Hand-over note: transfer robot and docking station

The customer is a specialist maker of small conveyors that sells through dealers. Its users still carry totes between work stations by hand. They want a driverless robot with a powered belt conveyor on top, and a fixed belt conveyor station that it docks to. Sales are put at 120 sets a year, one robot and one station each.

What it must do
- Carry one tote of 600 x 400 mm and 50 kg, and pass it either way with nobody present, in 4 s or less once docked.
- Transfer height is 800 mm above the floor, loaded or empty. The users' benches are built to it.
- The station must hold two totes in a row.
- Travel at 1 m/s or more and climb ramps of 3 degrees, laden.
- Turn on the spot in aisles 1.4 m wide.
- Work 8 hours on a charge, at 24 V. It must fit the dealers' present charging dock: two contacts side by side, 44 mm between centres, 120 mm above the floor.

Limits
- Robot: 950 x 850 mm on the floor and 170 kg empty, because of goods lifts.
- Station: a bay of 2.0 x 0.9 m, with 230 V mains.
- Indoors, dry, IP20.

Safety
- People walk in the same aisles, so the robot will be assessed to ISO 3691-4.
- An emergency stop on either machine must stop both belts while they are docked.

Service
- Dealers work on site, alone and with hand tools. One technician must be able to change the battery without taking the conveyor off. The conveyor must come off the robot as one unit.

---

**What the tote and the aisle ask for**

The tote weighs 490 N. The robot comes to about 153 kg as the sum of its parts, so it travels at 203 kg laden. The hardest moments are:
- Starting on the ramp: 104 N of slope, about 40 N of rolling drag at 2%, and 102 N to accelerate at 0.5 m/s². Together that is 246 N.
- Handing over: the tote's weight passes the deck's end drum, 350 mm ahead of the robot's middle.
- Meeting a person, who must not be pushed harder than a soft edge allows.

**Choices that shape the machine**

| Question | Chosen | Alternative | Why it loses |
|---|---|---|---|
| Steering | Two driven wheels at mid-length | One steered drive wheel, fixed wheels 280 behind the middle | The deck's front corner would swing at √(715² + 303²) = 777 mm; that needs 1.55 m, and the aisle has 1.4 |
| What is sprung | The drive wheels; four casters are rigid | Sprung casters | With springs of the rate used here, 490 / (4 × 4.3) = 28 mm of sag at the belt |
| Hand-over | Over the nose | Over the flank | Two driven wheels cannot move the robot sideways to close the gap |
| Belt tracking | V-guide under the belt | Crowned drums | The belt is 490 wide on 700 centres and reverses; a crown has too little length to steer it |

**Grip without losing belt height**

Each drive unit sits on a 12 mm steel arm that pivots 150 mm behind the wheel. A coil spring presses the arm down 270 mm from the pivot. The spring has 3.2 mm wire, 28.8 mean diameter and 10 coils, which gives 4.3 N/mm. Fitted 42 mm short, it pushes 182 N, or 182 × 270/150 = 328 N at the wheel. The unit's own weight brings that to about 400 N.

Driving forward lifts the arm a little, because the push acts at the floor, 80 mm below the pivot: 246 × 80/150 = 131 N comes off the two wheels. The ramp start then needs a friction of 246/669 = 0.37. Where a ramp begins, the wheel drops 280 × tan 1.5° = 7.3 mm below the casters' line. The arm allows 10. Each wheel loses about another 100 N there, and the same start would need 246/469 = 0.52.

The wheel stands 42 mm outboard of the pivot's middle, which puts about 17 N m across two bronze bushes 37 mm apart. From tilting alone that is 460 N each, or 1.3 MPa on 20 x 18 mm.

**Torque at each axis**

- Wheels: 246/2 × 0.08 = 9.8 N m needed. A 0.64 N m servo with a 20:1 hub reducer gives 11 rated and 33 peak; the reducer is good for 40. Speed is held to 1.2 m/s.
- Parking: two 0.5 N m brakes give 2 × 10/0.08 = 250 N against 104 on the ramp.
- Belts: at a friction of 0.3, one tote needs 147 N × 0.043 = 6.3 N m. The gearmotor gives 6.8 N m, and 40/30 teeth raise this to 8.8 at the drum after losses. The belt runs at 0.4 m/s.

**A conveyor that serves twice**

Robot and station share drums, drive and profiles. The rails are 40 x 80 slotted extrusions with the drum shafts on their centreline. A 2 mm bed lies on cross members that are level with the rail tops, so a drum flush with it must measure 80 + 2 × 2 = 84 mm. The belt's V-guide has 1 mm of play each way in the drum groove, and the belt edges stay at least 3 mm from the guards beside them.

Docked, the rails stand 50 mm apart and the drum axes 140, which a 600 mm tote bridges. Screws in the rail ends draw the shafts outward to tension the belt.

The station's deck is 1700 long, for two totes. It stands on M16 levelling feet, and brackets on the two feet of one side take floor anchors.

**Meeting people**

Two safety scanners look ahead and four safety radars cover flanks and tail. From 1.2 m/s the robot needs 1.2²/(2 × 1.2) = 0.6 m plus reaction, inside a 1 m field. Backing, turning and approaching a station are held to 0.2 m/s. The stop then takes 17 mm plus reaction, about 27 in all. The bumper's foam gives 33, and the rubber edges on the deck's nose give 30 once tripped. The 3 mm to spare are only 15 ms, so the reaction time must be measured.

Optical units under the decks exchange a safety beam each way, so each machine knows the other's stop circuit.

**Making 120 sets**

Large moulds are not worth having at this number. The large shapes are therefore flat, folded or single-curved; only the tyre has a mould.

| Pieces | Material | Process |
|---|---|---|
| Floor, walls, caster decks, top plate | Steel S235, 3 to 5 mm | Laser, brake, weld, powder coat |
| Pedestal and station frames | Steel tube, 2 mm wall | Sawn, drilled, welded |
| Trays, doors, pedestal skins, pans | Aluminium 5052, 1.2 to 2 mm | Laser and brake |
| Beds | Aluminium 5052, 2 mm | Laser, hard-anodised for the sliding belt |
| Rails, guides, cross members | Aluminium 6063 profile | Sawn, milled, drilled, tapped |
| Drum tubes, hubs | Aluminium 6061 | Turned |
| Drum shafts, rims, pivots | Steel C45 | Turned |
| Tyres | TPU | Moulded onto the rim |
| Base shells | ABS, 4 mm | Laser-cut, bent hot |
| Fascia and covers | ABS, 10 mm | Routed |
| Bumper skin, cushion | EPDM, foam | Cut from sheet, routed |

To stay well under the 170 kg limit, skins, trays, beds and drums are aluminium. Motors, reducers, casters, bearings, belts, battery, sensors and controllers are bought.

**Leads, assembly and service**

Leads lie in ducts on the electronics shelf and leave through grommets and ties. The motor leads have slack at the swing arms.

Assembly goes upward: welded chassis and casters, drive units, bumper and sensors, the wired shelf, top plate with controls, pedestal, then the conveyor. Battery and shells go on last.

To reach the battery, a technician takes out eight screws, pulls off the tail shell, removes a two-screw clamp and slides the 19 kg pack out on runners. The conveyor comes off together with its pedestal: with the side skins off, four M10 screws are reached with an angled key, and two plugs are pulled. Its gearmotor hangs under the pedestal's beams, so the belt deck alone could not be lifted off without taking the motor out first.

At an estimated 40 kg the unit is too heavy for one person's arms, and dealers bring only hand tools. Each dealer therefore needs a folding gantry and a hand chain hoist. It comes in parts of 20 kg or less that one person pins together, with 1 m clear between its legs and a hook that reaches 1.5 m. Four M8 eye bolts go into the top slots of the side guides, 250 mm ahead of and behind the middle, on slot nuts that turn in from above. A sling with four legs of 550 mm joins them to the hook. The pedestal's end skins stay on the robot and rise 153 mm above the unit's foot, and the gearmotor's weight makes one corner hang about 20 mm low. The hoist therefore lifts the unit 200 mm, which takes the hook to about 1.46 m, and the robot is rolled out from under it with its brakes released. Gantry, hoist, sling and eye bolts are the dealer's tools, and are neither in the model nor in the set's mass.

**Check against the brief**

- 50 kg tote, 800 mm height: met; 756 to the drum's axis, 42 of drum and 2 of belt make 800, and the casters are rigid. Over the end drum the tote tips with 490 × 0.092 = 45 N m about the front casters; the robot's weight less the drive wheels' push holds with (1501 - 800) × 0.258 = 181.
- Hand-over in 4 s: met by calculation for a tote alone on the belts; 0.75 m at 0.4 m/s is 1.9 s, and starting and stopping one tote with the drum's spare 2.5 N m adds about 0.3.
- Two totes on the station: met for room, 1200 mm on 1700. Moving two full ones at once takes 12.6 N m at the drum, above the rated 8.8 and just under the peak of 13. The 0.4 left starts 100 kg at only 0.09 m/s², too slow for the 4 s, so the station needs a stronger gearmotor unless a test shows less friction.
- 1 m/s: met, 1.2.
- 3 degree ramp: torque met; grip to be tested, above all at the ramp's foot. If the tyres slip, the start must be gentler or the springs stronger.
- 1.4 m aisle: met; the robot sweeps about 1.06 m and watches 1.2.
- 8 hours: to be tested, as the real draw is still to be measured. At an average of 200 W it needs 1600 Wh, and 24 V × 90 Ah is 2160, so the pack can lose a quarter of its capacity and still last. One of 72 Ah, 1728 Wh, would fall short once it had lost 8%. Eight 90 Ah cells of 200 x 130 x 37 mm lie flat in three layers, 390 x 200 x 111 in all, inside the 460 x 240 x 125 case; the ninth place takes the battery management. At 2 kg each they leave 3 of the 19 kg for that and the case.
- Charging dock: met for spacing and height. The contacts lie 50 mm behind the bumper's front, so the dock's reach is to be tested; if it is too short, the contact block must come forward.
- Robot size: met, 849 x 758 mm over bumper and screw heads.
- Robot mass: about 153 kg by estimate; to be weighed.
- Station bay: met, 1720 x 768 mm with stop button and floor brackets; the power supply takes 230 V.
- IP20: not met as drawn; the openings at nose and wheels lead only to 24 V parts, but the 30 mm scanner slot lets in the 12.5 mm test ball. Screens that stay clear of the scanner's view, or housings round the electronics, must be added and then tested.
- ISO 3691-4: to be assessed.
- Linked stops: met by the two beams; response to be tested.
- Battery change by one technician: met; ten screws, 19 kg on runners, and the conveyor stays on.
- Conveyor off as one unit: met as drawn, with its pedestal; for a dealer who works alone it stays open until the customer agrees to the gantry.

Weak spots:
- The bumper leads the shell by 27 mm or more only over the middle 490 mm. At the nose corners the scanners must guard, and their fields there are still to be worked out.
- Four rigid casters can leave one off an uneven floor. The flatness they need must be calculated and put to the customer.
- The set is specified at 238 kg, which is the sum of its parts; it is still to be weighed.

design.py (build123d, millimetres) builds the pieces and their assembly, and ends with product, the parts list, where each made piece names the folder of its shop programs. Its other words: bodies: what moves as one, the first standing still; joins: how the copies of a body hold; joints: a tree, each at 0 in the pose drawn; stops: copies that meet at the end of a range; couples: gears, screws, belts and cables; rolls: how it runs on the floor; springs: their two ends; cables: drawn only; order: each copy with the way it comes from, and how far; show: about six seconds of the product at work; along: threaded on before the wire is fixed; carries: the load of its use; yearly: how many are made in a year; spec: the ratings, loads, sizes and flows of such a product; drives: what moves each axis; tools: tool points with their payload; tolerances: datums, sizes and fits that matter, by piece. Part 1 of 5:

FILE: design.py
"""Belt-deck transfer robot with its docking conveyor. x runs from the robot's tail to the station, from between the drive wheels."""

from collections import Counter
from contextlib import contextmanager
from itertools import cycle
from math import acos, atan2, cos, pi, radians, sin, sqrt, tan

from build123d import *


# Sheet metal that a hand meets
EDGE_BREAK, HAND_WINDOW = 0.3, 60  # outlines are broken on both faces, and so are windows and slots whose rim is longer than this
BEND_NECK = 0.5  # beside a flange the blank ends this far short of the bend

# Shell and covers of the base
BASE_L, BASE_W, TAIL_R, NOSE_R = 800, 750, 210, 180
SHELL_T, COVER_T, COVER_ROUND, LEDGE_ROUND = 4, 10, 6, 3
SHELL_LOW, SHELL_TOP = 35, 446
SEAM_X, SEAM_GAP, LAP, NOSE_LAP_Z = 100, 0.6, (30, 160), 239  # the shells meet behind the lights and in the middle of the nose
ARCH = [(-48, SHELL_LOW), (12, 92)]  # the lower edge rises over wheel and bumper
RECESS = [(50, 278), (-128, SHELL_TOP)]  # the upper edge falls to the scanner recess
FASCIA_Z, FASCIA_LEAN, FASCIA_H, FASCIA_BEVELS = 318, 25, 142, (7, 2)
INSERT_HOLE, INSERT_DEPTH = 5, 6.5
FASCIA_WINDOW = [(160, 46), (238, 124)]  # half width and height of its lower and upper corner
FASCIA_SCREWS = [(s * x, y) for s in (1, -1) for x, y in ((110, 24), (255, 118))]
NAME_RECESS, NAME_Z = (304, 72), 146
LIGHT = [(136, 186), (164, 156), (336, 156), (336, 186)]
VENT_ROWS, VENT_COLUMNS, VENT_PITCH, VENT_D, VENT_Z, VENT_ANGLE = 5, 9, 10, 5, 118, 11
SCAN_SLOT_X, SCAN_Z, SCAN_SLOT_H, CHARGE_GAP = 358, 190, 30, 116
LUG, LUG_LEDGE_Y, NOSE_SCREW = (40, 20, 16), 45, (120, 128)
FLANK_LUG_Y, NOSE_LUG_X, SEAM_LUG_X, TOP_LUG_X = BASE_W / 2 - SHELL_T - LUG[1] / 2, 150, 62, -165  # the shells' upper edges hang on ledge and top cover
HOOK, HOOK_Z, HOOK_PLAY = (28, 22, 14), 106, 0.3  # foot, finger and depth of the hook that holds the seam's lower end
TAB, TAB_HOLE, TAB_SIDE_X, TAB_TAIL_Y = (30, 27, 5), 17, -160, 100  # welded tabs that take the screws of tail shell, bumper, shelf and doors
LEDGE_Z, LEDGE_TAIL, LEDGE_SCREW_Y = 272, -20, 303
HOOD_LOW, HOOD_TAIL, HOOD_FLARE, HOOD_T = 325, -130, 14, 2
HOOD = [(222, 338), (321, 268)]
HOOD_NOTCH = (48, 340)  # half width and top of the room for the scanner's cap
BUMPER_TAIL, BUMPER_Y, BUMPER_TOP = -95, 370, 90
BUMPER_NOSE, BUMPER_R = 445, 230  # it leads the shell by 27 or more over the middle 490; at the corners the scanners and the deck's safety edges guard
BUMPER_T, SWITCH_T, CARRIER_T, CARRIER_TAIL, CARRIER_TAB_X = 3, 3, 3, -130, -112
CUSHION_T, CUSHION_TAIL, CUSHION_Z = 47, 235, (28, 88)  # at the nose the foam gives 33, and the laden robot stops from 0.2 m/s in 27
CARRIER_SCREWS = [(140, 345), (140, -345), (372, 92), (372, -92)]

# Controls, across and up the fascia
BUTTONS = {"Key switch": (-101, 87, 16), "Start button": (-70, 108, 22), "Stop button": (-37, 86, 22), "Reset button": (-64, 65, 16), "Emergency stop": (133, 85, 22)}
DISPLAY_AT, DISPLAY, DISPLAY_BODY = (40, 82), (72, 32), (52, 26)
SOCKET_AT, SOCKET, SOCKET_BODY = (-150, 87), (48, 22), (26, 14)
PANEL_T, PANEL_SCREW_X, PANEL_SCREW_Y = 3, -304, (-180, 0, 180)
SWITCH_PLAY, KEYWAY, KEY_FLATS = 0.3, (3.2, 13), 14  # a stop button's keyway to IEC 60947-5-1, and the flats of the key switch

CLEARANCE, FLOOR_T = 25, 5
FLOOR_Z = CLEARANCE + FLOOR_T
WALL_Y, WALL_T, WALL_TOP, WALL_FLANGE = 250, 3, 442, 40
WALL_X = (-330, -298, 170, 340)  # foot at the tail, top at the tail, top at the nose, foot at the nose
WALL_SCREW_X, WALL_SCREW_Y = (-150, 0, 150), 275
CASTER_X, CASTER_Y, CASTER_H, CASTER_D, CASTER_TRAIL, CASTER_HOLES = 280, 180, 100, 75, 22, (60, 80)
CASTER_DECK_X, CASTER_DECK_T = 203, 5
BULKHEAD_X, BULKHEAD_LOW, BULKHEAD_STEP, BULKHEAD_LEG = (-269, 164), 245, (88, 236), (150, 196)  # the step holds the battery down as it slides
RADAR, RADAR_Y, RADAR_Z, RADAR_HOLES = (60, 60, 28), 150, 290, 72
SIDE_RADAR_AT, SIDE_RADAR_TURN, RADAR_SEAT, RADAR_BRACKET, RADAR_FOOT = (-42, 215), 30, 38, (66, 92, 2), (30, 18, 50)  # the foot's length, and its screws' place and pitch
BULKHEAD_HOLES = [(s * y, z) for y, z in ((130, 375), (190, 220)) for s in (1, -1)]
TOP_T, FRAME_BOLTS = 5, (400, 300)
TOP_Z = WALL_TOP + TOP_T
COVER_SCREW = (296, 120)
RISER_X, RISER_Y, RISER_D, BOWDEN_X, DECK_PLUG_Y = 254, 130, 30, 266, (0, 200)  # the leads rise through the top cover, under the floor of the tray
DECK_PAN, PAN_T, PAN_LIP, PAN_SCREW_Y = (356, 532), 1.2, 15, 236
CLIP_HOLE, CLIP_LOOP, CLIP_RISE = 6.5, 16, 12  # push-mount cable ties
WALL_CLIP, SHELF_CLIP, STOP_CLIP, LIGHT_PLUG_AT = (-235, 305), (-107, 215), (100, 85), (60, 205)
FAN_AT, FAN_HOLES, ANTENNA_AT = (-285, 165), 50, (-250, 350)
BATTERY, BATTERY_X, BATTERY_PLUG = (460, 240, 125), -20, (30, -102, 95)  # the plug's length, y and height
RUNNER, RUNNER_X, RUNNER_Y, RUNNER_FLARE = (25, 3), (-330, 265), BATTERY[1] / 2 + 4, (28, 15)  # length and angle of the lead-in
BATTERY_Z = CASTER_H + CASTER_DECK_T + RUNNER[1]
CLAMP_W, CLAMP_T, CLAMP_GAP, CLAMP_SCREW, CLAMP_PAD = 160, 3, 5.5, (20, 68), (140, 30, 8)  # the pad is squeezed by a third
STOP_WINGS = (118, 40, 112)  # half width, lower and upper edge
SHELF_X, SHELF_Z, SHELF_T, SHELF_SCREW_X, SHELF_SCREW_HOLE = (-262, 158), 250, 2, (-246, 70), 7
SHELF_Y = WALL_Y - 4
DUCT, DUCT_LIP, DUCT_Y, DUCT_L, DUCT_SCREW_IN, GROMMET_X, GROMMET_D = (40, 60), 7, 135, 150, 20, (-88, 102), 30
CROSS_DUCT_L = 2 * DUCT_Y - DUCT[0] - 4
DUCT_X = [GROMMET_X[0] + s * (DUCT[0] + DUCT_L) / 2 for s in (-1, 1)]
SHELF_HOLES = [(x, s * DUCT_Y) for x in GROMMET_X for s in (1, -1)]
DEVICES = {"Main controller": (110, 180, 55), "Radio": (100, 70, 28), "Servo driver": (120, 70, 35), "Belt driver": (64, 80, 35), "Contactor": (64, 55, 65),
           "Main fuse": (64, 30, 32), "Belt fuse": (64, 30, 32), "Power supply": (190, 68, 40), "Station controller": (120, 90, 45), "Station safety controller": (90, 45, 70), "Earth bar": (84, 14, 10)}
SHELF_DEVICES = [("Main controller", -185, 0), ("Radio", -185, 195), ("Servo driver", -20, 195), ("Servo driver", -20, -195), ("Belt driver", 110, 60), ("Belt fuse", 110, -20),
                 ("Main fuse", 110, -75), ("Contactor", 110, -195), ("Contactor", 110, 195)]
RAIL_DEVICES = {"Safety controller": (50, 45, 105), "DC converter": (8, 32, 90), "Terminal block": (-40, 50, 45)}  # place along the rail, width, height
DIN_X, DIN_L, DIN_SCREW_Y = -20, 190, 85
BOARD_AT, BOARD, BOARD_HOLES, BOARD_T, STANDOFF_H = (-185, -195), (100, 70), (90, 60), 1.6, 10
SAFETY_SCANNER_X, SCANNER_SEAT, SCANNER_HOLES, SCANNER_FOOT_Y = 350, 140, (44, 70), 80
NAV_SCANNER_X, NAV_SCANNER_SEAT, STAND_T, STAND_W, STAND_Y, STAND_FOOT_Y = 325, 255, 4, 64, 96, 115
BLOCK_X, BLOCK, CONTACT_Y, CONTACT_HOLE, BLOCK_SCREW_Y = 379, (24, 150, 30), 22, 8.4, 66
CONTACT_D, CONTACT_HEAD, CONTACT_L, CONTACT_THREAD = 24, 4, 40, 20

# Drive unit and suspension
WHEEL_D, WHEEL_W, TRACK = 160, 50, 650
AXLE_Z = WHEEL_D / 2
RIM_D, HUB_D, HUB_FLANGE_D, RIM_CIRCLE, RIM_WEB = 148, 96, 128, 112, (7, 19)
RIM_GROOVES, RIM_GROOVE, RIM_POCKET, RIM_POCKETS = (24, 38), (6, 1.5), (8, 3), 8  # they key the tyre sideways and against torque
ARM_Y, ARM_T, ARM_R, ARM_TOP, PIVOT_X, SWING = 278, 12, 54, 18, -150, 3.8
SPIGOT_D, SPIGOT_L, REDUCER_CIRCLE, RATIO = 80, 16, 94, 20
MOTOR_SIDE, MOTOR_CIRCLE, MOTOR_PILOT, MOTOR_SHAFT, MOTOR_L = 60, 70, 50, 14, 135  # servo flange 60
SLEEVE_L, SLEEVE_D, BUSH_D, BUSH_L, BUSH_FLANGE, BOSS_D, END_PLAY = 60, 20, 24, 18, 2, 34, 0.3
PIVOT_BRACKET_T, PIVOT_SCREW_X, PIVOT_SCREW_Y = 5, (-18, 0, 18), 338
SPRING_X, SPRING_OD, SPRING_WIRE, SPRING_FITTED, SPRING_FREE, SPRING_COILS, CUP_T = 120, 32, 3.2, 90, 132, 10, 4
BUFFER_X, BUFFER_D, BUFFER_H = (-225, 105), 20, 15
SPRING_Z = AXLE_Z + ARM_TOP + CUP_T
SEAT_Z, SEAT_T, SEAT_SCREW_DX, SEAT_SCREW_Z = SPRING_Z + SPRING_FITTED + CUP_T, 5, 17, 232

# Pedestal and trays
SKIN_T, CREASE_R = 1.5, 5
PEDESTAL_LOW, PEDESTAL_TOP = TOP_Z + COVER_T, 600
PEDESTAL_END, PEDESTAL_SIDE = [(313, 262), (288, 292)], [(218, 329.5), (286, 294)]
PEDESTAL_SCREW_Z, PEDESTAL_SWITCH_Y, PEDESTAL_SWITCH_Z = (480, 578), 170, 520
ISOLATOR, ISOLATOR_SCREWS = (56, 46, 38), 42  # two screws keep the body of isolator and brake release from turning
PORTAL_CLIP_Y = (-230, -80, 80, 230)
RELEASE_Y, CHARGE_SOCKET_Y, CHARGE_SOCKET, CHARGE_SOCKET_BODY = 60, -50, (72, 34), (50, 26)
TUBE, LEG, TUBE_WALL, TUBE_R, LEG_Y, FOOT_BAR, CROSS_Z, DOWEL_Y, DOWEL_HOLE = 30, 50, 2, 3, 303, (40, 6), 575, 90, 8.2
BEAM_SLEEVE, BEAM_SLEEVE_HOLE, PORTAL_HOLE = (9, 14, TUBE - TUBE_WALL), 14.2, 18
APRON = [(305, 602), (338, 602), (351, 648), (328, 716), (275, 716)]
TRAY_SCREW_Y, TRAY_SCREW_IN, HANDSHAKE_IN, HANDSHAKE_HOLES, NIP_GAP = 319, (17, 50), 18, 50, 4
DOCK_SENSOR_Y = 90
NIP_GUARD_H, NIP_SCREW_Y, NIP_SCREW_Z, NIP_SETTING = 45, (-200, 0, 200), 696, (-14, 10)  # it follows the take-up from 9 in to 24 out

# Conveyors
BELT_Z, BELT_W, BELT_T = 800, 490, 2
PROFILE, RAIL_Y, RAIL_Z, CAP_T, CORE_D = 40, 290, 756, 8, 6.8
SLOT = [(0, 4.1), (4.3, 4.1), (4.3, 10), (8, 10), (12.5, 5.5)]  # slot 8 of the 40 series: depth, half width
CAVITY, CORE_THREAD, MEMBER_THREAD = [(17.5, 7.7), (11, 7.7), (4.8, 13.9)], 22, 16
RAIL_LOW, RAIL_TOP, RAIL_IN, LIP = RAIL_Z - PROFILE, RAIL_Z + PROFILE, RAIL_Y - PROFILE / 2, SLOT[1][0]
BEAM_TOP = RAIL_LOW - SKIN_T
DRUM_D, DRUM_IN, DRUM_L = 84, 45, 492
DRUM_BORE, DRUM_SEAT, DRUM_RIB, PLUG_L, HUB_LIP, HUB_CIRCLE = 78, 79, (68, 20), 16, 2, 46
V_GUIDE, V_GROOVE, GUIDE_GAP = (6, 4, 4), (8, 5.5, 5), (10, 3.5)  # root, tip and height of the belt's K6 guide; its groove in the drums; its way through bed and cross members
SHAFT_D, SHAFT_L, BEARING_D, BEARING_W, BEARING_OUT, CLIP_D, CLIP_T, TAKE_UP = 15, 604, 35, 11, 3, 14.3, 1, 48  # bearing 6202, circlip DIN 471
BED_T, BED_IN, BED_SCREW_Y, BED_INNER_Y, MEMBER_IN = 2, 65, 259, 25, 135
GUARD_W, GUARD_R, GUARD_WRAP, GUARD_TAIL, GUARD_SCREWS = 20, 43, 182, 66, (32, 56)  # on the deck its end leaves no room for a finger at the tray end
SAFETY_EDGE, EDGE_FOOT, EDGE_SCREWS, EDGE_LEAD, EDGE_LEAD_HOLE = (40, 26), 3, 68, 13, 5  # height and tip; it trips after 3 and gives 30 more, and the robot stops within 27
SENSOR_IN, SENSOR, SENSOR_SCREW, SENSOR_EAR, SIGHT_HOLE, LEAD_HOLE = 55, (32, 20, 18), 16, 30, 8, 8  # light barriers across both ends of each belt
PITCH, PINION_TEETH, PULLEY_TEETH, DRIVE_BELT_L, DRIVE_BELT_W, DRIVE_BELT_Y = 5, 30, 40, 550, 15, 257.5  # HTD 5M
GEARMOTOR_Y, GEARMOTOR_Z, GEARMOTOR_HOLES, BRACKET_T, BRACKET_BOLTS_IN = 236, 645, 66.5, 5, (305, 265)
DECK = dict(x=0, half=395, tray=345, floor=222, beam=225, members=3, bolts=(-130, -90, 90, 130))
STATION = dict(x=1295, half=850, tray=840, floor=523, beam=620, members=7, bolts=(-585, -545, 0, 545, 585))
GUIDE_SCREW_X = (-200, 200)

# Station cabinet
CABINET_X, CABINET_LOW, CABINET_SEAM, PANEL_SKIN = 503, 55, 380, 1.2
DOOR_HALF, DOOR_Y, DOOR_CREASE, DOOR_TOP = 515, 360, 512, 552
DOOR_SCREW_Z, DOOR_STUD_Y, END_SCREW_Z = (110, 470), 342, (85, 350, 410, 570)
DOOR_FLOAT, DOOR_GAP, DOOR_SLEEVE = 4, 1.5, (8, 8)  # a door is screwed tight at one end, and floats on sleeves at the other
FOOT_X, FOOT_D = 450, 64
ANCHOR_W, ANCHOR_T, ANCHOR_KNEE, ANCHOR_Y, ANCHOR_HOLE = 50, 4, 36, 75, 12  # brackets on the two rear feet, each for an M10 floor anchor
STATION_PAN, CABINET_FLOOR, CROSS_NUT_Y, HEADER_CLIP_X = (1032, 540), (1032, 592), 200, (-375, -125, 125, 375)
FOOT_BUSH, FOOT_HOLE, RIVET_NUT, SILL_EARTH_X = 22, 22.2, (6, 10), 412
SILL_Y = LEG_Y + (LEG - TUBE) / 2
GEAR_TRAY_X, GEAR_TRAY_L, INLET_AT, INLET, INLET_BODY = 240, 300, (-160, 200), (70, 34), (48, 28)
EARTH_AT, EARTH_STUD_AT, FLOOR_STUD_AT, LUG_T, LUG_REACH = (120, -240), (-100, 200), (440, -220), 0.8, 16
TRAY_DEVICES = [("Earth bar", 0, -255), ("Power supply", 0, -170), ("Station controller", 0, 0), ("Station safety controller", 0, 88), ("Belt driver", 0, 170), ("Contactor", 0, 255)]
APRON_BUTTONS, END_STOP_AT = {"Emergency stop": (-760, 22), "Reset button": (-700, 16)}, (-200, 645)  # on the station's far side and far end

X, Y, Z = Vector(1, 0, 0), Vector(0, 1, 0), Vector(0, 0, 1)
SIDES = (1, -1)
LOW = (Align.CENTER, Align.CENTER, Align.MIN)
HIGH = (Align.CENTER, Align.CENTER, Align.MAX)
CLEAR = {3: 3.4, 4: 4.5, 5: 5.5, 6: 6.6, 8: 9, 10: 11}
CLINCH = {4: (5.4, 7.9), 5: (6.4, 8.7), 6: (8.7, 11)}  # hole and body of the self-clinching nuts
WELD_NUT = {8: (10.5, 14, 6.5), 10: (12.5, 17, 8)}  # DIN 929: the hole for its centring collar, flats and height
FASCIA = Plane((SHELL_T + 0.4 - BASE_L / 2, 0, FASCIA_Z), x_dir=-Y, z_dir=(-cos(radians(FASCIA_LEAN)), 0, sin(radians(FASCIA_LEAN))))
PINION_R, PULLEY_R = (teeth * PITCH / (2 * pi) - 0.57 for teeth in (PINION_TEETH, PULLEY_TEETH))
DRIVE_CENTRES = (DRIVE_BELT_L - PITCH * (PINION_TEETH + PULLEY_TEETH) / 2) / 2
GEARMOTOR_BACK = round(sqrt(DRIVE_CENTRES**2 - (RAIL_Z - GEARMOTOR_Z) ** 2))


# ---------------------------------------------------------------- Shared features


def grid(a, b):
    return [(i * a / 2, j * b / 2) for i in SIDES for j in SIDES]


def circle(d, number, start=0):
    return [(d / 2 * cos(radians(start + 360 * k / number)), d / 2 * sin(radians(start + 360 * k / number))) for k in range(number)]


def both_sides(points):
    """An outline from its half on the side of +y."""
    return [(x, -y, *r) for x, y, *r in reversed(points)] + list(points)


def member_places(deck):
    reach = deck["half"] - MEMBER_IN
    return [reach * (2 * k / (deck["members"] - 1) - 1) for k in range(deck["members"])]


def sensor_places(deck):
    return [s * (deck["half"] - SENSOR_IN) for s in SIDES]


def holes(d, depth, way, points, sunk=0):
    """Holes that enter at the points from the side of way; sunk is the size of a countersink."""
    with Locations(*[Plane(Vector(p), z_dir=way) for p in points]):
        Cylinder(d / 2, depth, align=HIGH, mode=Mode.SUBTRACT)
        if sunk:
            Cone(d / 2, sunk / 2, (sunk - d) / 2, align=HIGH, mode=Mode.SUBTRACT)


def switch_hole(name, d, plane):
    """The panel hole of a switch; one that is worked by turning is keyed in it."""
    with BuildSketch(plane) as sketch:
        Circle((d + SWITCH_PLAY) / 2)
        if name == "Emergency stop":
            Rectangle(*KEYWAY, align=(Align.CENTER, Align.MIN))
        if name == "Key switch":
            Rectangle(KEY_FLATS + SWITCH_PLAY, 2 * d, mode=Mode.INTERSECT)
    return sketch.sketch


def block(x, y, z, mode=Mode.ADD):
    """A box between two values on each axis."""
    with Locations((sum(x) / 2, sum(y) / 2, sum(z) / 2)):
        Box(abs(x[1] - x[0]), abs(y[1] - y[0]), abs(z[1] - z[0]), mode=mode)


def rod(d, z0, z1, mode=Mode.ADD):
    with Locations((0, 0, z0)):
        Cylinder(d / 2, z1 - z0, align=LOW, mode=mode)


def outline(points, plane=Plane.XY):
    """A sketch through corners (u, v) or (u, v, radius)."""
    flat = [p[:2] for p in points]
    turn = sum(a[0] * b[1] - a[1] * b[0] for a, b in zip(flat, flat[1:] + flat[:1]))
    with BuildSketch(plane) as sketch:
        Polygon(*(flat if turn > 0 else flat[::-1]), align=None)
        for p in points:
            if len(p) > 2:
                fillet(sketch.vertices().sort_by_distance(p[:2])[0], p[2])
    return sketch.sketch


def turned(points):
    """The half section through (diameter, z), for a revolve about z."""
    return outline([(p[0] / 2, *p[1:]) for p in points], Plane.XZ)


def bent(line, t, plane=Plane.XY, r=None):
    """The section of a bent sheet: one face follows the line, and the metal lies to its left."""
    points, r = [Vector(p) for p in line], r or t
    ways = [(b - a).normalized() for a, b in zip(points, points[1:])]
    left = [Z.cross(w) for w in ways]
    near, far = [tuple(line[0])], [tuple(points[0] + left[0] * t)[:2]]
    for p, a, b in zip(points[1:], left, left[1:]):
        q, inward = p + (a + b) * (t / (1 + a.dot(b))), a.cross(b).Z > 0
        near.append((p.X, p.Y, r + t if inward else r))
        far.append((q.X, q.Y, r if inward else r + t))
    return outline([*near, tuple(line[-1]), tuple(points[-1] + left[-1] * t)[:2], *reversed(far)], plane)


def break_edges(part, t, size):
    """Chamfers where a sheet's faces meet its cut. Holes stay sharp, for the clinch nuts; a size of 0 leaves the blank as the laser gives it."""
    if size:
        sharp = {e for face in part.faces() for wire in face.inner_wires() if wire.length < HAND_WINDOW for e in wire.edges()}
        normals = {}
        for face in part.faces():
            for e in face.edges():
                normals.setdefault(e, []).append(face.normal_at(e @ 0.5))
        chamfer([e for e, n in normals.items() if abs(n[0].dot(n[-1])) < 0.01 and abs(e.length - t) > 0.01 and e not in sharp], size)


def along_x(x):
    return Plane.YZ.offset(x)


def along_y(y):
    """Sketch in x and z; an extrusion runs from y toward -y."""
    return Plane.XZ.offset(-y)


def plan(inset=0.0, z=0.0):
    """The base seen from above."""
    x, y = BASE_L / 2 - inset, BASE_W / 2 - inset
    return outline([(-x, -y, TAIL_R - inset), (x, -y, NOSE_R - inset), (x, y, NOSE_R - inset), (-x, y, TAIL_R - inset)], Plane.XY.offset(z))


def bumper_section(inset, t, z, back=0, tail=BUMPER_TAIL):
    y, nose = BUMPER_Y - inset, BUMPER_NOSE - inset - back
    return bent([(tail, -y), (nose, -y), (nose, y), (tail, y)], t, Plane.XY.offset(z), BUMPER_R - inset - t)


def bumper_plan(inset, back=0):
    y, nose, r = BUMPER_Y - inset, BUMPER_NOSE - inset - back, BUMPER_R - inset
    return outline([(BUMPER_TAIL - 5, -y), (nose, -y, r), (nose, y, r), (BUMPER_TAIL - 5, y)])


def shell_faces(inset=0.0):
    return extrude(plan(inset), SHELL_TOP + 10, mode=Mode.PRIVATE).faces().filter_by(Axis.Z, reverse=True)


def trimmed(faces, keep):
    """What lies of the faces inside the solid."""
    return (Shell(faces) & keep).faces()


def light_window(shrink=0.0):
    with BuildSketch(Plane.XZ) as sketch:
        Polygon(*LIGHT, align=None)
        if shrink:
            offset(amount=-shrink, kind=Kind.INTERSECTION)
    return sketch.sketch


def profile_section(cells):
    """The slotted profile, 40 wide and one or two cells high."""
    cores, half = [PROFILE * (k - (cells - 1) / 2) for k in range(cells)], PROFILE / 2
    slot = [(half - depth, y) for depth, y in SLOT]
    with BuildSketch(Plane.YZ) as sketch:
        RectangleRounded(PROFILE, PROFILE * cells, 3)
        with Locations(*[Location((0, v), turn) for v in cores for turn in (0, 180)], Location((0, cores[-1]), 90), Location((0, cores[0]), -90)):
            Polygon(*slot, *[(x, -y) for x, y in reversed(slot)], align=None, mode=Mode.SUBTRACT)
        with Locations(*[(0, v) for v in cores]):
            Circle(CORE_D / 2, mode=Mode.SUBTRACT)
        with GridLocations(PROFILE - 10, PROFILE * cells - 10, 2, 2):
            Circle(2.5, mode=Mode.SUBTRACT)
        if cells == 2:
            top = CAVITY + [(-x, y) for x, y in reversed(CAVITY)]
            Polygon(*top, *[(x, -y) for x, y in reversed(top)], align=None, mode=Mode.SUBTRACT)
    return sketch.sketch


def tube(w, h, length):
    """Rectangular steel tube along x, w wide and h high."""
    with BuildPart() as part:
        with BuildSketch(Plane.YZ):
            RectangleRounded(w, h, TUBE_R)
            RectangleRounded(w - 2 * TUBE_WALL, h - 2 * TUBE_WALL, TUBE_R - TUBE_WALL, mode=Mode.SUBTRACT)
        extrude(amount=length / 2, both=True)
    return part.part


def pan(length, width):
    """A sheet with its four edges turned up. The corners are sealed with polyurethane, and lie clear of all electrics."""
    lips = lambda half: [(-half, PAN_LIP), (-half, 0), (half, 0), (half, PAN_LIP)]
    with BuildPart() as part:
        extrude(bent(lips(length / 2), PAN_T, Plane.XZ), width / 2 - 3 * PAN_T, both=True)
        extrude(bent(lips(width / 2), PAN_T, Plane.YZ), length / 2 - 3 * PAN_T, both=True)
    return part.part


# ---------------------------------------------------------------- Skin of the base


def shell(x0, x1, y0=-BASE_W):
    """What lies of the white skin between two values of x, and to the left of y0."""
    nose, tail, top = BASE_L / 2 + 10, -BASE_L / 2, SHELL_TOP
    lean = tan(radians(FASCIA_LEAN))
    with BuildPart() as keep:
        side = [(tail - 10, SHELL_LOW), (*ARCH[0], 30), (*ARCH[1], 30), (nose, ARCH[1][1]), (nose, RECESS[0][1]), (*RECESS[0], 10), (*RECESS[1], 20),
                (tail + (top - FASCIA_Z) * lean, top, 30), (tail - 10, FASCIA_Z - 10 / lean)]
        extrude(outline(side, Plane.XZ), BASE_W, both=True)
        extrude(light_window(), BASE_W, both=True, mode=Mode.SUBTRACT)
        with BuildSketch(along_x(tail)):
            with Locations((0, NAME_Z)):
                RectangleRounded(*NAME_RECESS, 18)
        extrude(amount=5, both=True, mode=Mode.SUBTRACT)
        # Scanner slot and charging gap in the nose
        block((SCAN_SLOT_X, nose), (-BASE_W, BASE_W), (SCAN_Z - SCAN_SLOT_H / 2, SCAN_Z + SCAN_SLOT_H / 2), Mode.SUBTRACT)
        block((SCAN_SLOT_X, nose), (-CHARGE_GAP / 2, CHARGE_GAP / 2), (0, SCAN_Z), Mode.SUBTRACT)
        block((x0, x1), (y0, BASE_W), (0, top + 1), Mode.INTERSECT)
    return trimmed(shell_faces(), keep.part)


def tail_screws(inset=0):
    """For the tail and each side: the way that the shell's screws stand, and their places."""
    z = FLOOR_Z + TAB_HOLE
    return [(-X, [(inset - BASE_L / 2, s * TAB_TAIL_Y, z) for s in SIDES])] + [(Y * s, [(TAB_SIDE_X, s * (BASE_W / 2 - inset), z)]) for s in SIDES]


def make_tail_shell():
    skin = shell(-BASE_L, SEAM_X - SEAM_GAP / 2)
    with BuildPart() as part:
        thicken(skin, -SHELL_T)
        for s in SIDES:
            vents = []
            for row in range(VENT_ROWS):
                for column in range(VENT_COLUMNS):
                    angle = radians(VENT_ANGLE) + (column - row % 2 / 2) * VENT_PITCH / TAIL_R
                    out = Vector(-sin(angle), s * cos(angle))
                    vents.append(Plane(Vector(TAIL_R - BASE_L / 2, s * (BASE_W / 2 - TAIL_R), VENT_Z + row * VENT_PITCH) + out * TAIL_R, z_dir=out))
            with Locations(*vents):
                Cylinder(VENT_D / 2, 3 * SHELL_T, mode=Mode.SUBTRACT)
        for way, points in tail_screws():
            holes(CLEAR[6], SHELL_T, way, points)
    return part.part


def nose_screws(x):
    return [(x, s * NOSE_SCREW[0], NOSE_SCREW[1]) for s in SIDES]


def make_left_nose_shell():
    skin = shell(SEAM_X + SEAM_GAP / 2, BASE_L, SEAM_GAP / 2)
    with BuildPart() as part:
        thicken(skin, -SHELL_T)
        holes(CLEAR[6], SHELL_T, X, nose_screws(BASE_L / 2)[:1])
    return part.part


def make_right_nose_shell():
    with BuildPart() as part:
        mirror(make_left_nose_shell(), about=Plane.XZ)
    return part.part


def make_lap_strip():
    with BuildPart() as part:
        with BuildSketch():
            RectangleRounded(*LAP, 4)
        extrude(amount=SHELL_T)
    return part.part


def lens(s):
    skin = trimmed(shell_faces(), extrude(light_window(0.1), BASE_W, dir=Y * s))
    with BuildPart() as part:
        thicken(skin, -SHELL_T)
    return part.part


def make_left_lens():
    return lens(1)


def make_right_lens():
    return lens(-1)


def make_name_plate():
    with BuildPart() as part:
        with BuildSketch():
            RectangleRounded(NAME_RECESS[0] + 24, NAME_RECESS[1] + 24, 12)
        extrude(amount=SHELL_T)
    return part.part


def make_shell_lug():
    with BuildPart() as part:
        with BuildSketch():
            RectangleRounded(*LUG[:2], 2)
            Circle(3, mode=Mode.SUBTRACT)
        extrude(amount=LUG[2])
    return part.part


def make_seam_hook():
    """It is glued to the tail shell along y = 0, and its finger slides behind the lap strip of the nose."""
    (foot, finger, depth), gap = HOOK, SHELL_T + HOOK_PLAY
    with BuildPart() as part:
        extrude(outline([(-foot, 0), (0, 0), (0, gap, 2.5), (finger - 8, gap), (finger, gap + 4), (finger, depth, 2), (-foot, depth, 6)]), COVER_T / 2, both=True)
    return part.part


def fascia_outline():
    """Where the leaning plane meets the inside of the shell."""
    r, flat = TAIL_R - SHELL_T - 0.4, BASE_W / 2 - TAIL_R
    edge = lambda y: (flat + sqrt(r * r - (r - y * sin(radians(FASCIA_LEAN))) ** 2), y)
    stations = [FASCIA_H * k * k / 36 for k in range(7)]
    with BuildSketch() as sketch:
        with BuildLine():
            for k in (0, 2, 4):
                ThreePointArc(*[edge(y) for y in stations[k:k + 3]])
            Polyline(edge(FASCIA_H), (0, FASCIA_H), (0, 0), edge(0))
        make_face()
        mirror(about=Plane.YZ)
        fillet(sketch.vertices().group_by(Axis.Y)[-1], 5)
    return sketch.sketch


def make_fascia():
    (x0, y0), (x1, y1) = FASCIA_WINDOW
    with BuildPart() as part:
        extrude(fascia_outline(), COVER_T, dir=-Z)
        extrude(outline([(-x0, y0, 40), (x0, y0, 40), (x1, y1, 8), (-x1, y1, 8)]), -COVER_T, mode=Mode.SUBTRACT)
        chamfer(part.faces().sort_by(Axis.Z)[-1].inner_wires()[0].edges(), FASCIA_BEVELS[0])
        chamfer(part.faces().sort_by(Axis.Z)[-1].outer_wire().edges(), FASCIA_BEVELS[1])
        holes(INSERT_HOLE, INSERT_DEPTH, -Z, [(x, y, -COVER_T) for x, y in FASCIA_SCREWS])
    return part.part


def make_control_panel():
    lean = radians(FASCIA_LEAN)
    knee = (WALL_TOP - FASCIA_Z + COVER_T * sin(lean)) / cos(lean)
    ears = knee - 2 * PANEL_T * tan((pi / 2 - lean) / 2)
    with BuildPart() as part:
        extrude(outline([(-135, 12, 10), (135, 12, 10), (272, 108, 10), (272, ears), (-272, ears), (-272, 108, 10)], Plane.XY.offset(-COVER_T)), -PANEL_T)
        # Flange under the top plate
        extrude(bent([(knee + 42 * sin(lean), -COVER_T - 42 * cos(lean)), (knee, -COVER_T), (ears - 5, -COVER_T)], PANEL_T, Plane.YZ), WALL_Y - 20, both=True)
        holes(CLINCH[5][0], PANEL_T, FASCIA.to_local_coords(FASCIA.origin + Z), [FASCIA.to_local_coords(Vector(PANEL_SCREW_X, y, WALL_TOP)) for y in PANEL_SCREW_Y])
        for name, (x, y, d) in BUTTONS.items():
            extrude(switch_hole(name, d, Plane((x, y, -COVER_T))), -PANEL_T, mode=Mode.SUBTRACT)
        with BuildSketch(Plane.XY.offset(-COVER_T)):
            with Locations(*FASCIA_SCREWS):
                Circle(CLEAR[4] / 2)
            for at, face, body in ((Location(DISPLAY_AT), DISPLAY, DISPLAY_BODY), (Location(SOCKET_AT, 90), SOCKET, SOCKET_BODY)):
                with Locations(at):
                    Rectangle(body[0] + 0.6, body[1] + 0.6)
                    with GridLocations(face[0] - 9, 0, 2, 1):
                        Circle(CLEAR[3] / 2)
        extrude(amount=-PANEL_T, mode=Mode.SUBTRACT)
    return part.part


def top_cover_outline():
    tail, (side, nose), rim = FASCIA.from_local_coords((0, FASCIA_H)).X - 2, HOOD, 6
    with BuildSketch() as sketch:
        add(outline(both_sides([(nose[0] + rim, nose[1] + rim / 2, 30), (side[0] + rim / 2, side[1] + rim, 40), (RECESS[1][0] + 70, side[1] + rim, 60), (RECESS[1][0] - 4, BASE_W / 2 + 2), (round(tail), BASE_W / 2 + 2)])))
        add(plan(1), mode=Mode.INTERSECT)
        corners = sketch.vertices().group_by(Axis.X)[0] + sketch.vertices().filter_by(lambda v: v.X > -150 and abs(v.Y) > BASE_W / 2 - 2)
        fillet(corners, 40)
    return sketch.sketch


def flank_lugs(x):
    return [(x, s * FLANK_LUG_Y) for s in SIDES]


def make_top_cover():
    with BuildPart() as part:
        extrude(top_cover_outline(), COVER_T, dir=Z)
        fillet(part.faces().sort_by(Axis.Z)[-1].edges(), COVER_ROUND)
        with BuildSketch():
            RectangleRounded(FRAME_BOLTS[0] + FOOT_BAR[0] + 12, 2 * LEG_Y + LEG + 2, 5)
            with GridLocations(2 * COVER_SCREW[0], 2 * COVER_SCREW[1], 2, 2):
                Circle(CLEAR[6] / 2)
        extrude(amount=COVER_T, mode=Mode.SUBTRACT)
        # Screws of the tail shell; inside the pedestal, the ways of the leads and the deck's plugs
        for d, points in ((CLEAR[6], flank_lugs(TOP_LUG_X)), (RISER_D, [(RISER_X, s * RISER_Y) for s in SIDES] + [(BOWDEN_X, RELEASE_Y)]), (22 + SWITCH_PLAY, [(RISER_X, y) for y in DECK_PLUG_Y])):
            holes(d, COVER_T, Z, [(x, y, COVER_T) for x, y in points])
    return part.part


def ledge_outline():
    core = WALL_Y + WALL_T + 2
    with BuildSketch() as sketch:
        add(plan(SHELL_T + 0.6))
        add(outline([(-BASE_L, -BASE_W), (LEDGE_TAIL, -BASE_W), (LEDGE_TAIL, -core), (WALL_X[2] + 4, -core, 6), (WALL_X[2] + 4, core, 6), (LEDGE_TAIL, core), (LEDGE_TAIL, BASE_W), (-BASE_L, BASE_W)]), mode=Mode.SUBTRACT)
        fillet(sketch.vertices().group_by(Axis.X)[0], 10)
    return sketch.sketch


def ledge_screws():
    return [(x, s * y) for x, y in ((SPRING_X, LEDGE_SCREW_Y), (BASE_L / 2 - SHELL_T - LUG[1] / 2, LUG_LEDGE_Y)) for s in SIDES]


def make_ledge_cover():
    with BuildPart() as part:
        extrude(ledge_outline(), COVER_T, dir=Z)
        fillet(part.faces().sort_by(Axis.Z)[-1].outer_wire().edges(), LEDGE_ROUND)
        holes(CLEAR[6], COVER_T, Z, [(x, y, COVER_T) for x, y in ledge_screws() + flank_lugs(NOSE_LUG_X) + flank_lugs(SEAM_LUG_X)])
        # The navigation scanner stands in this window
        with BuildSketch():
            with Locations((NAV_SCANNER_X - 8, 0)):
                RectangleRounded(104, 110, 16)
        extrude(amount=COVER_T, mode=Mode.SUBTRACT)
    return part.part


def make_hood(edge=EDGE_BREAK):
    flare = radians(HOOD_FLARE)
    across = Plane((0, 0, WALL_TOP), x_dir=(cos(flare), 0, sin(flare)), z_dir=(-sin(flare), 0, cos(flare)))
    line = [(x * cos(flare), y) for x, y in both_sides([HOOD[1], HOOD[0], (HOOD_TAIL - 80, HOOD[0][1])])]
    prism = extrude(outline([line[0], *[(*p, 22) for p in line[1:-1]], line[-1]], across), 300, both=True)
    with BuildPart() as keep:
        block((HOOD_TAIL, BASE_L), (-BASE_W, BASE_W), (HOOD_LOW, WALL_TOP))
        block((0, BASE_L), (-HOOD_NOTCH[0], HOOD_NOTCH[0]), (0, HOOD_NOTCH[1]), Mode.SUBTRACT)
    skin = trimmed(prism.faces().filter_by(lambda f: abs(f.normal_at().dot(across.z_dir)) < 0.1 and f.normal_at().X > -0.5), keep.part)
    with BuildPart() as part:
        thicken(skin, -HOOD_T)
        break_edges(part, HOOD_T, edge)
    return part.part


def make_bumper():
    with BuildPart() as part:
        extrude(bumper_section(0, BUMPER_T, CLEARANCE), BUMPER_TOP - CLEARANCE)
    return part.part


def make_bumper_cushion():
    inset = BUMPER_T + SWITCH_T
    with BuildPart() as part:
        with BuildSketch(Plane.XY.offset(CUSHION_Z[0])):
            add(bumper_plan(inset))
            add(bumper_plan(inset, CUSHION_T), mode=Mode.SUBTRACT)
            with Locations((CUSHION_TAIL, 0)):
                Rectangle(BASE_L, BASE_W, align=(Align.MIN, Align.CENTER), mode=Mode.INTERSECT)
        extrude(amount=CUSHION_Z[1] - CUSHION_Z[0])
    return part.part


def carrier_tabs(inset):
    """Behind each wheel the carrier's end is screwed to a tab of the floor."""
    return [(Y * s, [(CARRIER_TAB_X, s * (BUMPER_Y - BUMPER_T - SWITCH_T - inset), FLOOR_Z + TAB_HOLE)]) for s in SIDES]


def make_bumper_carrier():
    inset, knee = BUMPER_T + SWITCH_T, FLOOR_Z + 2 * CARRIER_T
    with BuildPart() as part:
        extrude(bumper_section(inset, CARRIER_T, knee, CUSHION_T, CARRIER_TAIL), CUSHION_Z[1] - knee)
        y, nose = BUMPER_Y - inset, BUMPER_NOSE - inset - CUSHION_T
        tab = lambda face, plane: bent([(face - 28, FLOOR_Z), (face, FLOOR_Z), (face, knee + 5)], CARRIER_T, plane)
        extrude(tab(y, along_x(CARRIER_SCREWS[0][0])), 22, both=True)
        extrude(tab(nose, along_y(CARRIER_SCREWS[2][1])), 22, both=True)
        mirror(about=Plane.XZ)
        holes(CLEAR[5], CARRIER_T, -Z, [(x, y, FLOOR_Z) for x, y in CARRIER_SCREWS])
        for way, points in carrier_tabs(0):
            holes(CLEAR[6], CARRIER_T, way, points)
    return part.part


def make_skirt():
    x, y = BASE_L / 2, BASE_W / 2
    with BuildPart() as part:
        extrude(bent([(BUMPER_TAIL - 1, y), (-x, y), (-x, -y), (BUMPER_TAIL - 1, -y)], SHELL_T, Plane.XY.offset(CLEARANCE), TAIL_R - SHELL_T), SHELL_LOW - CLEARANCE)
    return part.part


# ---------------------------------------------------------------- Chassis


def make_cover_tab():
    """z = 0 is the face that the cover lies on; it is welded at its end toward -y."""
    w, h, t = TAB
    with BuildPart() as part:
        block((-w / 2, w / 2), (-TAB_HOLE, h - TAB_HOLE), (-t, 0))
        holes(5, t, Z, [(0, 0, 0)])
    return part.part


def make_floor_plate(edge=EDGE_BREAK):
    well = WHEEL_D / 2 + 8
    with BuildPart() as part:
        with BuildSketch(Plane.XY.offset(CLEARANCE)):
            add(plan(SHELL_T + 0.5))
            with Locations((BUMPER_TAIL - 1, 0)):
                Rectangle(BASE_L, BASE_W, align=(Align.MIN, Align.CENTER), mode=Mode.SUBTRACT)
            add(bumper_plan(BUMPER_T + SWITCH_T + 2, CUSHION_T))
            with Locations(*[(0, s * (WALL_Y + 72)) for s in SIDES]):
                RectangleRounded(2 * well, 120, 8, mode=Mode.SUBTRACT)
            with GridLocations(2 * CASTER_X, 2 * CASTER_Y, 2, 2):
                Circle(68, mode=Mode.SUBTRACT)
            with GridLocations(2 * CASTER_X, 0, 2, 1):
                RectangleRounded(130, 170, 20, mode=Mode.SUBTRACT)
            with GridLocations(190, 0, 2, 1):
                RectangleRounded(160, 440, 30, mode=Mode.SUBTRACT)
        extrude(amount=FLOOR_T)
        holes(5, FLOOR_T, Z, [(PIVOT_X + x, s * PIVOT_SCREW_Y, FLOOR_Z) for x in PIVOT_SCREW_X for s in SIDES])
        holes(CLEAR[6], FLOOR_T, -Z, [(x, s * ARM_Y, CLEARANCE) for x in BUFFER_X for s in SIDES], sunk=13.5)
        holes(5, FLOOR_T, Z, [(x, y, FLOOR_Z) for x, y in CARRIER_SCREWS])
        break_edges(part, FLOOR_T, edge)
    return part.part


def radar_feet():
    (x, z), (_, back, pitch) = SIDE_RADAR_AT, RADAR_FOOT
    return [(x - back, z + s * pitch / 2) for s in SIDES]


def wall_nuts():
    return [(FAN_AT[0] + x, FAN_AT[1] + z) for x, z in grid(FAN_HOLES, FAN_HOLES)[::3]] + radar_feet()


def make_left_wall():
    foot, tail, nose, toe = WALL_X
    face, knee = WALL_Y + WALL_T, WALL_TOP - 2 * WALL_T
    with BuildPart() as part:
        extrude(outline([(foot, FLOOR_Z), (-48, FLOOR_Z), (-48, 150, 12), (48, 150, 12), (48, FLOOR_Z), (toe, FLOOR_Z), (toe, LEDGE_Z, 5), (nose, LEDGE_Z, 3), (nose, knee),
                         (tail, knee), (tail, 310, 10), (foot, 260, 10)], along_y(face)), WALL_T)
        extrude(bent([(WALL_Y + WALL_FLANGE, WALL_TOP), (WALL_Y, WALL_TOP), (WALL_Y, knee - 5)], WALL_T, along_x(tail)), nose - tail)
        with BuildSketch(along_y(face)):
            for x, z, w, h in ((-150, 180, 150, 100), (-110, 350, 200, 110), (260, 185, 110, 110)):
                with Locations((x, z)):
                    RectangleRounded(w, h, 20)
            with Locations(FAN_AT):
                Circle(27)
        extrude(amount=WALL_T, mode=Mode.SUBTRACT)
        for d, points in ((CLEAR[10], [(PIVOT_X, AXLE_Z)]), (CLIP_HOLE, [WALL_CLIP]), (16 + SWITCH_PLAY, [ANTENNA_AT, LIGHT_PLUG_AT]),
                          (CLINCH[4][0], wall_nuts()), (CLINCH[6][0], [(SPRING_X + s * SEAT_SCREW_DX, SEAT_SCREW_Z) for s in SIDES])):
            holes(d, WALL_T, Y, [(x, face, z) for x, z in points])
        holes(CLINCH[6][0], WALL_T, Z, [(x, WALL_SCREW_Y, WALL_TOP) for x in WALL_SCREW_X])
    return part.part


def make_right_wall():
    with BuildPart() as part:
        mirror(make_left_wall(), about=Plane.XZ)
    return part.part


def clamp_face(s):
    """Where the battery's clamp stands, at the nose or the tail."""
    return BATTERY_X + s * (BATTERY[0] / 2 + CLAMP_GAP)


def clamp_screws(s):
    return [(clamp_face(s) + s * CLAMP_SCREW[0], d * CLAMP_SCREW[1]) for d in SIDES]


def caster_deck(reach, s):
    top = CASTER_H + CASTER_DECK_T
    with BuildPart() as part:
        extrude(bent([(reach, top), (CASTER_DECK_X, top), (CASTER_DECK_X, FLOOR_Z)], CASTER_DECK_T, Plane.XZ), WALL_Y, both=True)
        holes(WELD_NUT[8][0], CASTER_DECK_T, Z, [(CASTER_X + x, d * CASTER_Y + y, top) for d in SIDES for x, y in grid(*CASTER_HOLES)])
        holes(5, CASTER_DECK_T, Z, [(s * x, y, top) for x, y in clamp_screws(s)])
        with BuildSketch(Plane.XY.offset(top)):
            with Locations((CASTER_X - 12, 0)):
                RectangleRounded(64, 112, 15)
        extrude(amount=-CASTER_DECK_T, mode=Mode.SUBTRACT)
        with BuildSketch(along_x(CASTER_DECK_X)):
            with Locations(*[(y, FLOOR_Z + 31) for y in (-155, 0, 155)]):
                RectangleRounded(120, 34, 12)
        extrude(amount=-CASTER_DECK_T, mode=Mode.SUBTRACT)
    return part.part


def make_tail_caster_deck():
    return caster_deck(-WALL_X[0], -1)


def scanner_feet():
    return [(SAFETY_SCANNER_X - 15 + x, y) for x, y in grid(40, 2 * SCANNER_FOOT_Y)]


def stand_feet():
    return [(NAV_SCANNER_X - 15 + x, y) for x, y in grid(40, 2 * STAND_FOOT_Y)]


def make_nose_caster_deck():
    t, top, face = CASTER_DECK_T, CASTER_H + CASTER_DECK_T, BASE_L / 2 - SHELL_T
    (ear, z), knee = NOSE_SCREW, face - 2 * t
    with BuildPart() as part:
        add(caster_deck(knee, 1))
        for s in SIDES:
            extrude(outline([(WALL_X[3], s * WALL_Y), (knee, s * (WALL_Y - 60)), (knee, s * WALL_Y)], Plane.XY.offset(top)), -t, mode=Mode.SUBTRACT)
            extrude(bent([(knee - 2, top - t), (face, top - t), (face, z + 12)], t, along_y(s * ear)), 20, both=True)
        holes(5, t, Z, [(x, y, top) for x, y in scanner_feet() + stand_feet() + [(BLOCK_X, s * BLOCK_SCREW_Y) for s in SIDES]])
        holes(12, t, Z, [(x, y, top) for x, y in CARRIER_SCREWS[2:]])  # for the driver
        holes(5, t, X, nose_screws(face))
    return part.part


def radar_screws(x):
    return [(x, s * RADAR_Y, RADAR_Z + d * RADAR_HOLES / 2) for s in SIDES for d in SIDES]


def make_bulkhead():
    (step_y, step_z), (leg_y, leg_z) = BULKHEAD_STEP, BULKHEAD_LEG
    half = [(step_y, BULKHEAD_LOW, 4), (step_y, step_z, 4), (leg_y, step_z, 8), (leg_y, leg_z, 8), (WALL_Y, leg_z), (WALL_Y, WALL_TOP - 8)]
    with BuildPart() as part:
        extrude(outline(half + [(-p[0], *p[1:]) for p in reversed(half)], Plane.YZ), SHELF_T / 2, both=True)
        holes(GROMMET_D, SHELF_T, X, [(SHELF_T / 2, y, z) for y, z in BULKHEAD_HOLES])
        holes(CLINCH[4][0], SHELF_T, X, radar_screws(SHELF_T / 2))
    return part.part


def radar_leg(along, across=0, out=0):
    """A place on the leg of the side radar's bracket, whose foot lies on y = 0."""
    turn = radians(SIDE_RADAR_TURN)
    return Vector(along * cos(turn) - out * sin(turn), along * sin(turn) + out * cos(turn), across)


def make_radar_bracket():
    (leg, h, t), (foot, back, pitch) = RADAR_BRACKET, RADAR_FOOT
    with BuildPart() as part:
        extrude(bent([(-foot, 0), (0, 0), tuple(radar_leg(leg))[:2]], t), h / 2, both=True)
        holes(CLEAR[4], t, -Y, [(-back, 0, s * pitch / 2) for s in SIDES])
        holes(CLINCH[4][0], t, radar_leg(0, out=-1), [radar_leg(RADAR_SEAT, s * RADAR_HOLES / 2) for s in SIDES])
    return part.part


def dowel_places():
    return [(s * FRAME_BOLTS[0] / 2, s * DOWEL_Y) for s in SIDES]

def make_top_plate(edge=EDGE_BREAK):
    (x0, y0), (x1, y1) = HOOD
    with BuildPart() as part:
        with BuildSketch():
            add(outline(both_sides([(x1 + 3, y1 + 1, 22), (x0 + 1, y0 + 3, 22), (-x0, y0 + 3, 22), (3 - x1, y1, 22)])))
            RectangleRounded(FRAME_BOLTS[0] - 70, 2 * WALL_Y - 10, 25, mode=Mode.SUBTRACT)
            with GridLocations(0, 2 * PAN_SCREW_Y + 8, 1, 2):
                RectangleRounded(30, 30, 8)
            with GridLocations(512, 0, 2, 1):
                RectangleRounded(48, 460, 20, mode=Mode.SUBTRACT)
        extrude(amount=TOP_T)
        holes(CLEAR[6], TOP_T, Z, [(x, s * WALL_SCREW_Y, TOP_T) for x in WALL_SCREW_X for s in SIDES])
        holes(WELD_NUT[10][0], TOP_T, Z, [(x, y, TOP_T) for x, y in grid(*FRAME_BOLTS)])
        holes(5, TOP_T, Z, [(x, y, TOP_T) for x, y in grid(2 * COVER_SCREW[0], 2 * COVER_SCREW[1]) + [(0, s * PAN_SCREW_Y) for s in SIDES]])
        holes(8, TOP_T, Z, [(x, y, TOP_T) for x, y in dowel_places()])
        holes(CLEAR[5], TOP_T, Z, [(PANEL_SCREW_X, y, TOP_T) for y in PANEL_SCREW_Y], sunk=11.2)
        break_edges(part, TOP_T, edge)
    return part.part


def make_deck_pan():
    """It covers the top plate's window, catches what falls from the belt, and comes out at the pedestal's side."""
    with BuildPart() as part:
        add(pan(*DECK_PAN))
        holes(CLEAR[5], PAN_T, -Z, [(0, s * PAN_SCREW_Y, 0) for s in SIDES])
    return part.part


def make_battery_runner():
    """An angle whose upright flares at both ends."""
    (w, t), (length, angle), half = RUNNER, RUNNER_FLARE, (RUNNER_X[1] - RUNNER_X[0]) / 2
    knee, out = half - length, length * tan(radians(angle))
    with BuildPart() as part:
        extrude(bent([(0, 4 * t), (0, 0), (w, 0)], t, Plane.YZ), knee - 4, both=True)
        block((-half, half), (2 * t + 1, w), (0, t))
        extrude(bent([(-half, -out), (-knee, 0), (knee, 0), (half, -out)], t, Plane.XY.offset(3 * t)), w - 3 * t)
    return part.part


def make_battery_clamp():
    """Its foot points to +x, and its lip reaches over the battery."""
    lip = RUNNER[1] + BATTERY[2] + 1
    with BuildPart() as part:
        extrude(bent([(-24, lip), (0, lip), (0, 0), (CLAMP_SCREW[0] + 9, 0)], CLAMP_T, Plane.XZ), CLAMP_W / 2, both=True)
        with BuildSketch(Plane.YZ):
            with Locations((0, 82)):
                RectangleRounded(110, 56, 12)
        extrude(amount=CLAMP_T, mode=Mode.SUBTRACT)
        holes(CLEAR[5], CLAMP_T, Z, [(CLAMP_SCREW[0], s * CLAMP_SCREW[1], CLAMP_T) for s in SIDES])
    return part.part


def make_battery_stop():
    """The clamp at the nose. Plug and handle of a pack that is put in backward meet its wings."""
    reach, low, top = STOP_WINGS
    with BuildPart() as part:
        add(make_battery_clamp())
        for s in SIDES:
            extrude(outline([(s * CLAMP_W / 2, low), (s * reach, low, 6), (s * reach, top, 6), (s * CLAMP_W / 2, top)], Plane.YZ), CLAMP_T, dir=X)
        holes(CLIP_HOLE, CLAMP_T, X, [(CLAMP_T, s * STOP_CLIP[0], STOP_CLIP[1]) for s in SIDES])
    return part.part


def make_clamp_pad():
    with BuildPart() as part:
        with BuildSketch():
            RectangleRounded(*CLAMP_PAD[:2], 3)
        extrude(amount=CLAMP_PAD[2])
    return part.part


def device_screws(devices):
    return [(x + s * (DEVICES[name][0] / 2 + 6), y) for name, x, y in devices for s in SIDES]


def duct_screws():
    along = [(x + d * (DUCT_L / 2 - DUCT_SCREW_IN), s * DUCT_Y) for x in DUCT_X for s in SIDES for d in SIDES]
    return along + [(GROMMET_X[0], s * (CROSS_DUCT_L / 2 - DUCT_SCREW_IN)) for s in SIDES]


def shelf_nuts():
    return device_screws(SHELF_DEVICES) + [(DIN_X, s * DIN_SCREW_Y) for s in SIDES] + duct_screws()


def shelf_screws(s, z):
    return [(x, s * (WALL_Y - TAB_HOLE), z) for x in SHELF_SCREW_X]


def make_electronics_panel():
    """It is set down on four tabs of the walls."""
    with BuildPart() as part:
        extrude(bent([(-SHELF_Y, 26), (-SHELF_Y, 0), (SHELF_Y, 0), (SHELF_Y, 26)], SHELF_T, along_x(SHELF_X[0])), SHELF_X[1] - SHELF_X[0])
        holes(CLINCH[4][0], SHELF_T, Z, [(x, y, SHELF_T) for x, y in shelf_nuts()])
        holes(4.2, SHELF_T, Z, [(BOARD_AT[0] + x, BOARD_AT[1] + y, SHELF_T) for x, y in grid(*BOARD_HOLES)])
        holes(GROMMET_D, SHELF_T, Z, [(x, y, SHELF_T) for x, y in SHELF_HOLES])
        for s in SIDES:
            holes(SHELF_SCREW_HOLE, SHELF_T, Z, shelf_screws(s, SHELF_T))
            holes(CLIP_HOLE, SHELF_T, Z, [(SHELF_CLIP[0], s * SHELF_CLIP[1], SHELF_T)])
    return part.part


def make_output_board():
    with BuildPart() as part:
        with BuildSketch():
            RectangleRounded(*BOARD, 3)
            with GridLocations(*BOARD_HOLES, 2, 2):
                Circle(1.6, mode=Mode.SUBTRACT)
        extrude(amount=BOARD_T)
    return part.part


def make_scanner_bracket():
    low, y, t = CASTER_H + CASTER_DECK_T, SCANNER_FOOT_Y - 20, 2
    with BuildPart() as part:
        extrude(bent([(-y - 31, low), (-y, low), (-y, SCANNER_SEAT - t), (y, SCANNER_SEAT - t), (y, low), (y + 31, low)], t, along_x(SAFETY_SCANNER_X - 47)), 62)
        holes(CLEAR[5], t, Z, [(x, y, low + t) for x, y in scanner_feet()])
        holes(CLEAR[4], t, Z, [(SAFETY_SCANNER_X - 15 + x, y, SCANNER_SEAT) for x, y in grid(*SCANNER_HOLES)])
    return part.part


def make_scanner_stand():
    """It bridges the low scanner, and carries the one in the recess."""
    low, top, y, toe, t = CASTER_H + CASTER_DECK_T, NAV_SCANNER_SEAT - STAND_T, STAND_Y, STAND_FOOT_Y + 12, STAND_T
    with BuildPart() as part:
        extrude(bent([(-toe, low), (-y, low), (-y, top), (y, top), (y, low), (toe, low)], t, along_x(NAV_SCANNER_X - 15)), STAND_W / 2, both=True)
        holes(CLEAR[5], t, Z, [(x, y, low + t) for x, y in stand_feet()])
        holes(CLEAR[4], t, Z, [(NAV_SCANNER_X - 15 + x, y, NAV_SCANNER_SEAT) for x, y in grid(*SCANNER_HOLES)])
    return part.part


def make_contact_block():
    with BuildPart() as part:
        Box(*BLOCK, align=LOW)
        holes(CONTACT_HOLE, BLOCK[0], X, [(BLOCK[0] / 2, s * CONTACT_Y, BLOCK[2] / 2) for s in SIDES])
        holes(CLEAR[5], BLOCK[2], Z, [(0, s * BLOCK_SCREW_Y, BLOCK[2]) for s in SIDES])
    return part.part


def make_charging_contact():
    with BuildPart() as part:
        revolve(turned([(0, CONTACT_HEAD), (CONTACT_D - 2, CONTACT_HEAD), (CONTACT_D, CONTACT_HEAD - 1), (CONTACT_D, 0), (8, 0), (8, 1 - CONTACT_L), (6, -CONTACT_L), (0, -CONTACT_L)]))
    return part.part


# ---------------------------------------------------------------- Drive unit


def arm_underside(buffer_x):
    """How far under the pivot the arm's edge lies, so that it meets this buffer at the end of its swing."""
    drop, reach = AXLE_Z - FLOOR_Z - BUFFER_H, abs(buffer_x - PIVOT_X) + BUFFER_D / 2
    return round(drop * cos(radians(SWING)) - reach * sin(radians(SWING)), 1)


def make_swing_arm():
    tail, nose = (arm_underside(x) for x in BUFFER_X)
    with BuildPart() as part:
        with BuildSketch():
            add(outline([(BUFFER_X[0] - 16, -tail, 3), (0, -tail), (0, -nose), (SPRING_X + 20, -nose, 4), (SPRING_X + 20, ARM_TOP, 3), (0, ARM_TOP), (0, tail), (PIVOT_X - 22, tail, 25), (BUFFER_X[0] - 16, -8, 8)]))
            Circle(ARM_R)
            Circle(SPIGOT_D / 2, mode=Mode.SUBTRACT)
            with Locations((PIVOT_X, 0)):
                Circle(BOSS_D / 2, mode=Mode.SUBTRACT)
            with PolarLocations(REDUCER_CIRCLE / 2, 6):
                Circle(CLEAR[5] / 2, mode=Mode.SUBTRACT)
        extrude(amount=ARM_T / 2, both=True)
        holes(5, 12, Y, [(SPRING_X, ARM_TOP, 0)])
    return part.part


BOSS_L = SLEEVE_L - 2 * BUSH_FLANGE - 2 * END_PLAY
BOSS_START = WALL_Y + WALL_T + BUSH_FLANGE + END_PLAY
BOSS_SHOULDER = ARM_Y + ARM_T / 2 - BOSS_START
BOSS_PROFILE = [(BOSS_D - 2, 0), (BOSS_D - 1, 0.5), (BOSS_D - 1, BOSS_SHOULDER - ARM_T - 2), (BOSS_D + 0.06, BOSS_SHOULDER - ARM_T), (BOSS_D + 0.06, BOSS_SHOULDER), (40, BOSS_SHOULDER), (40, BOSS_L - 0.5), (39, BOSS_L)]


def make_pivot_boss():
    with BuildPart() as part:
        revolve(turned([(BUSH_D + 1, 0), *BOSS_PROFILE, (BUSH_D + 1, BOSS_L), (BUSH_D, BOSS_L - 0.5), (BUSH_D, 0.5)]))
    return part.part


SLEEVE_OD, SLEEVE_BORE = SLEEVE_D - 0.05, 10.5
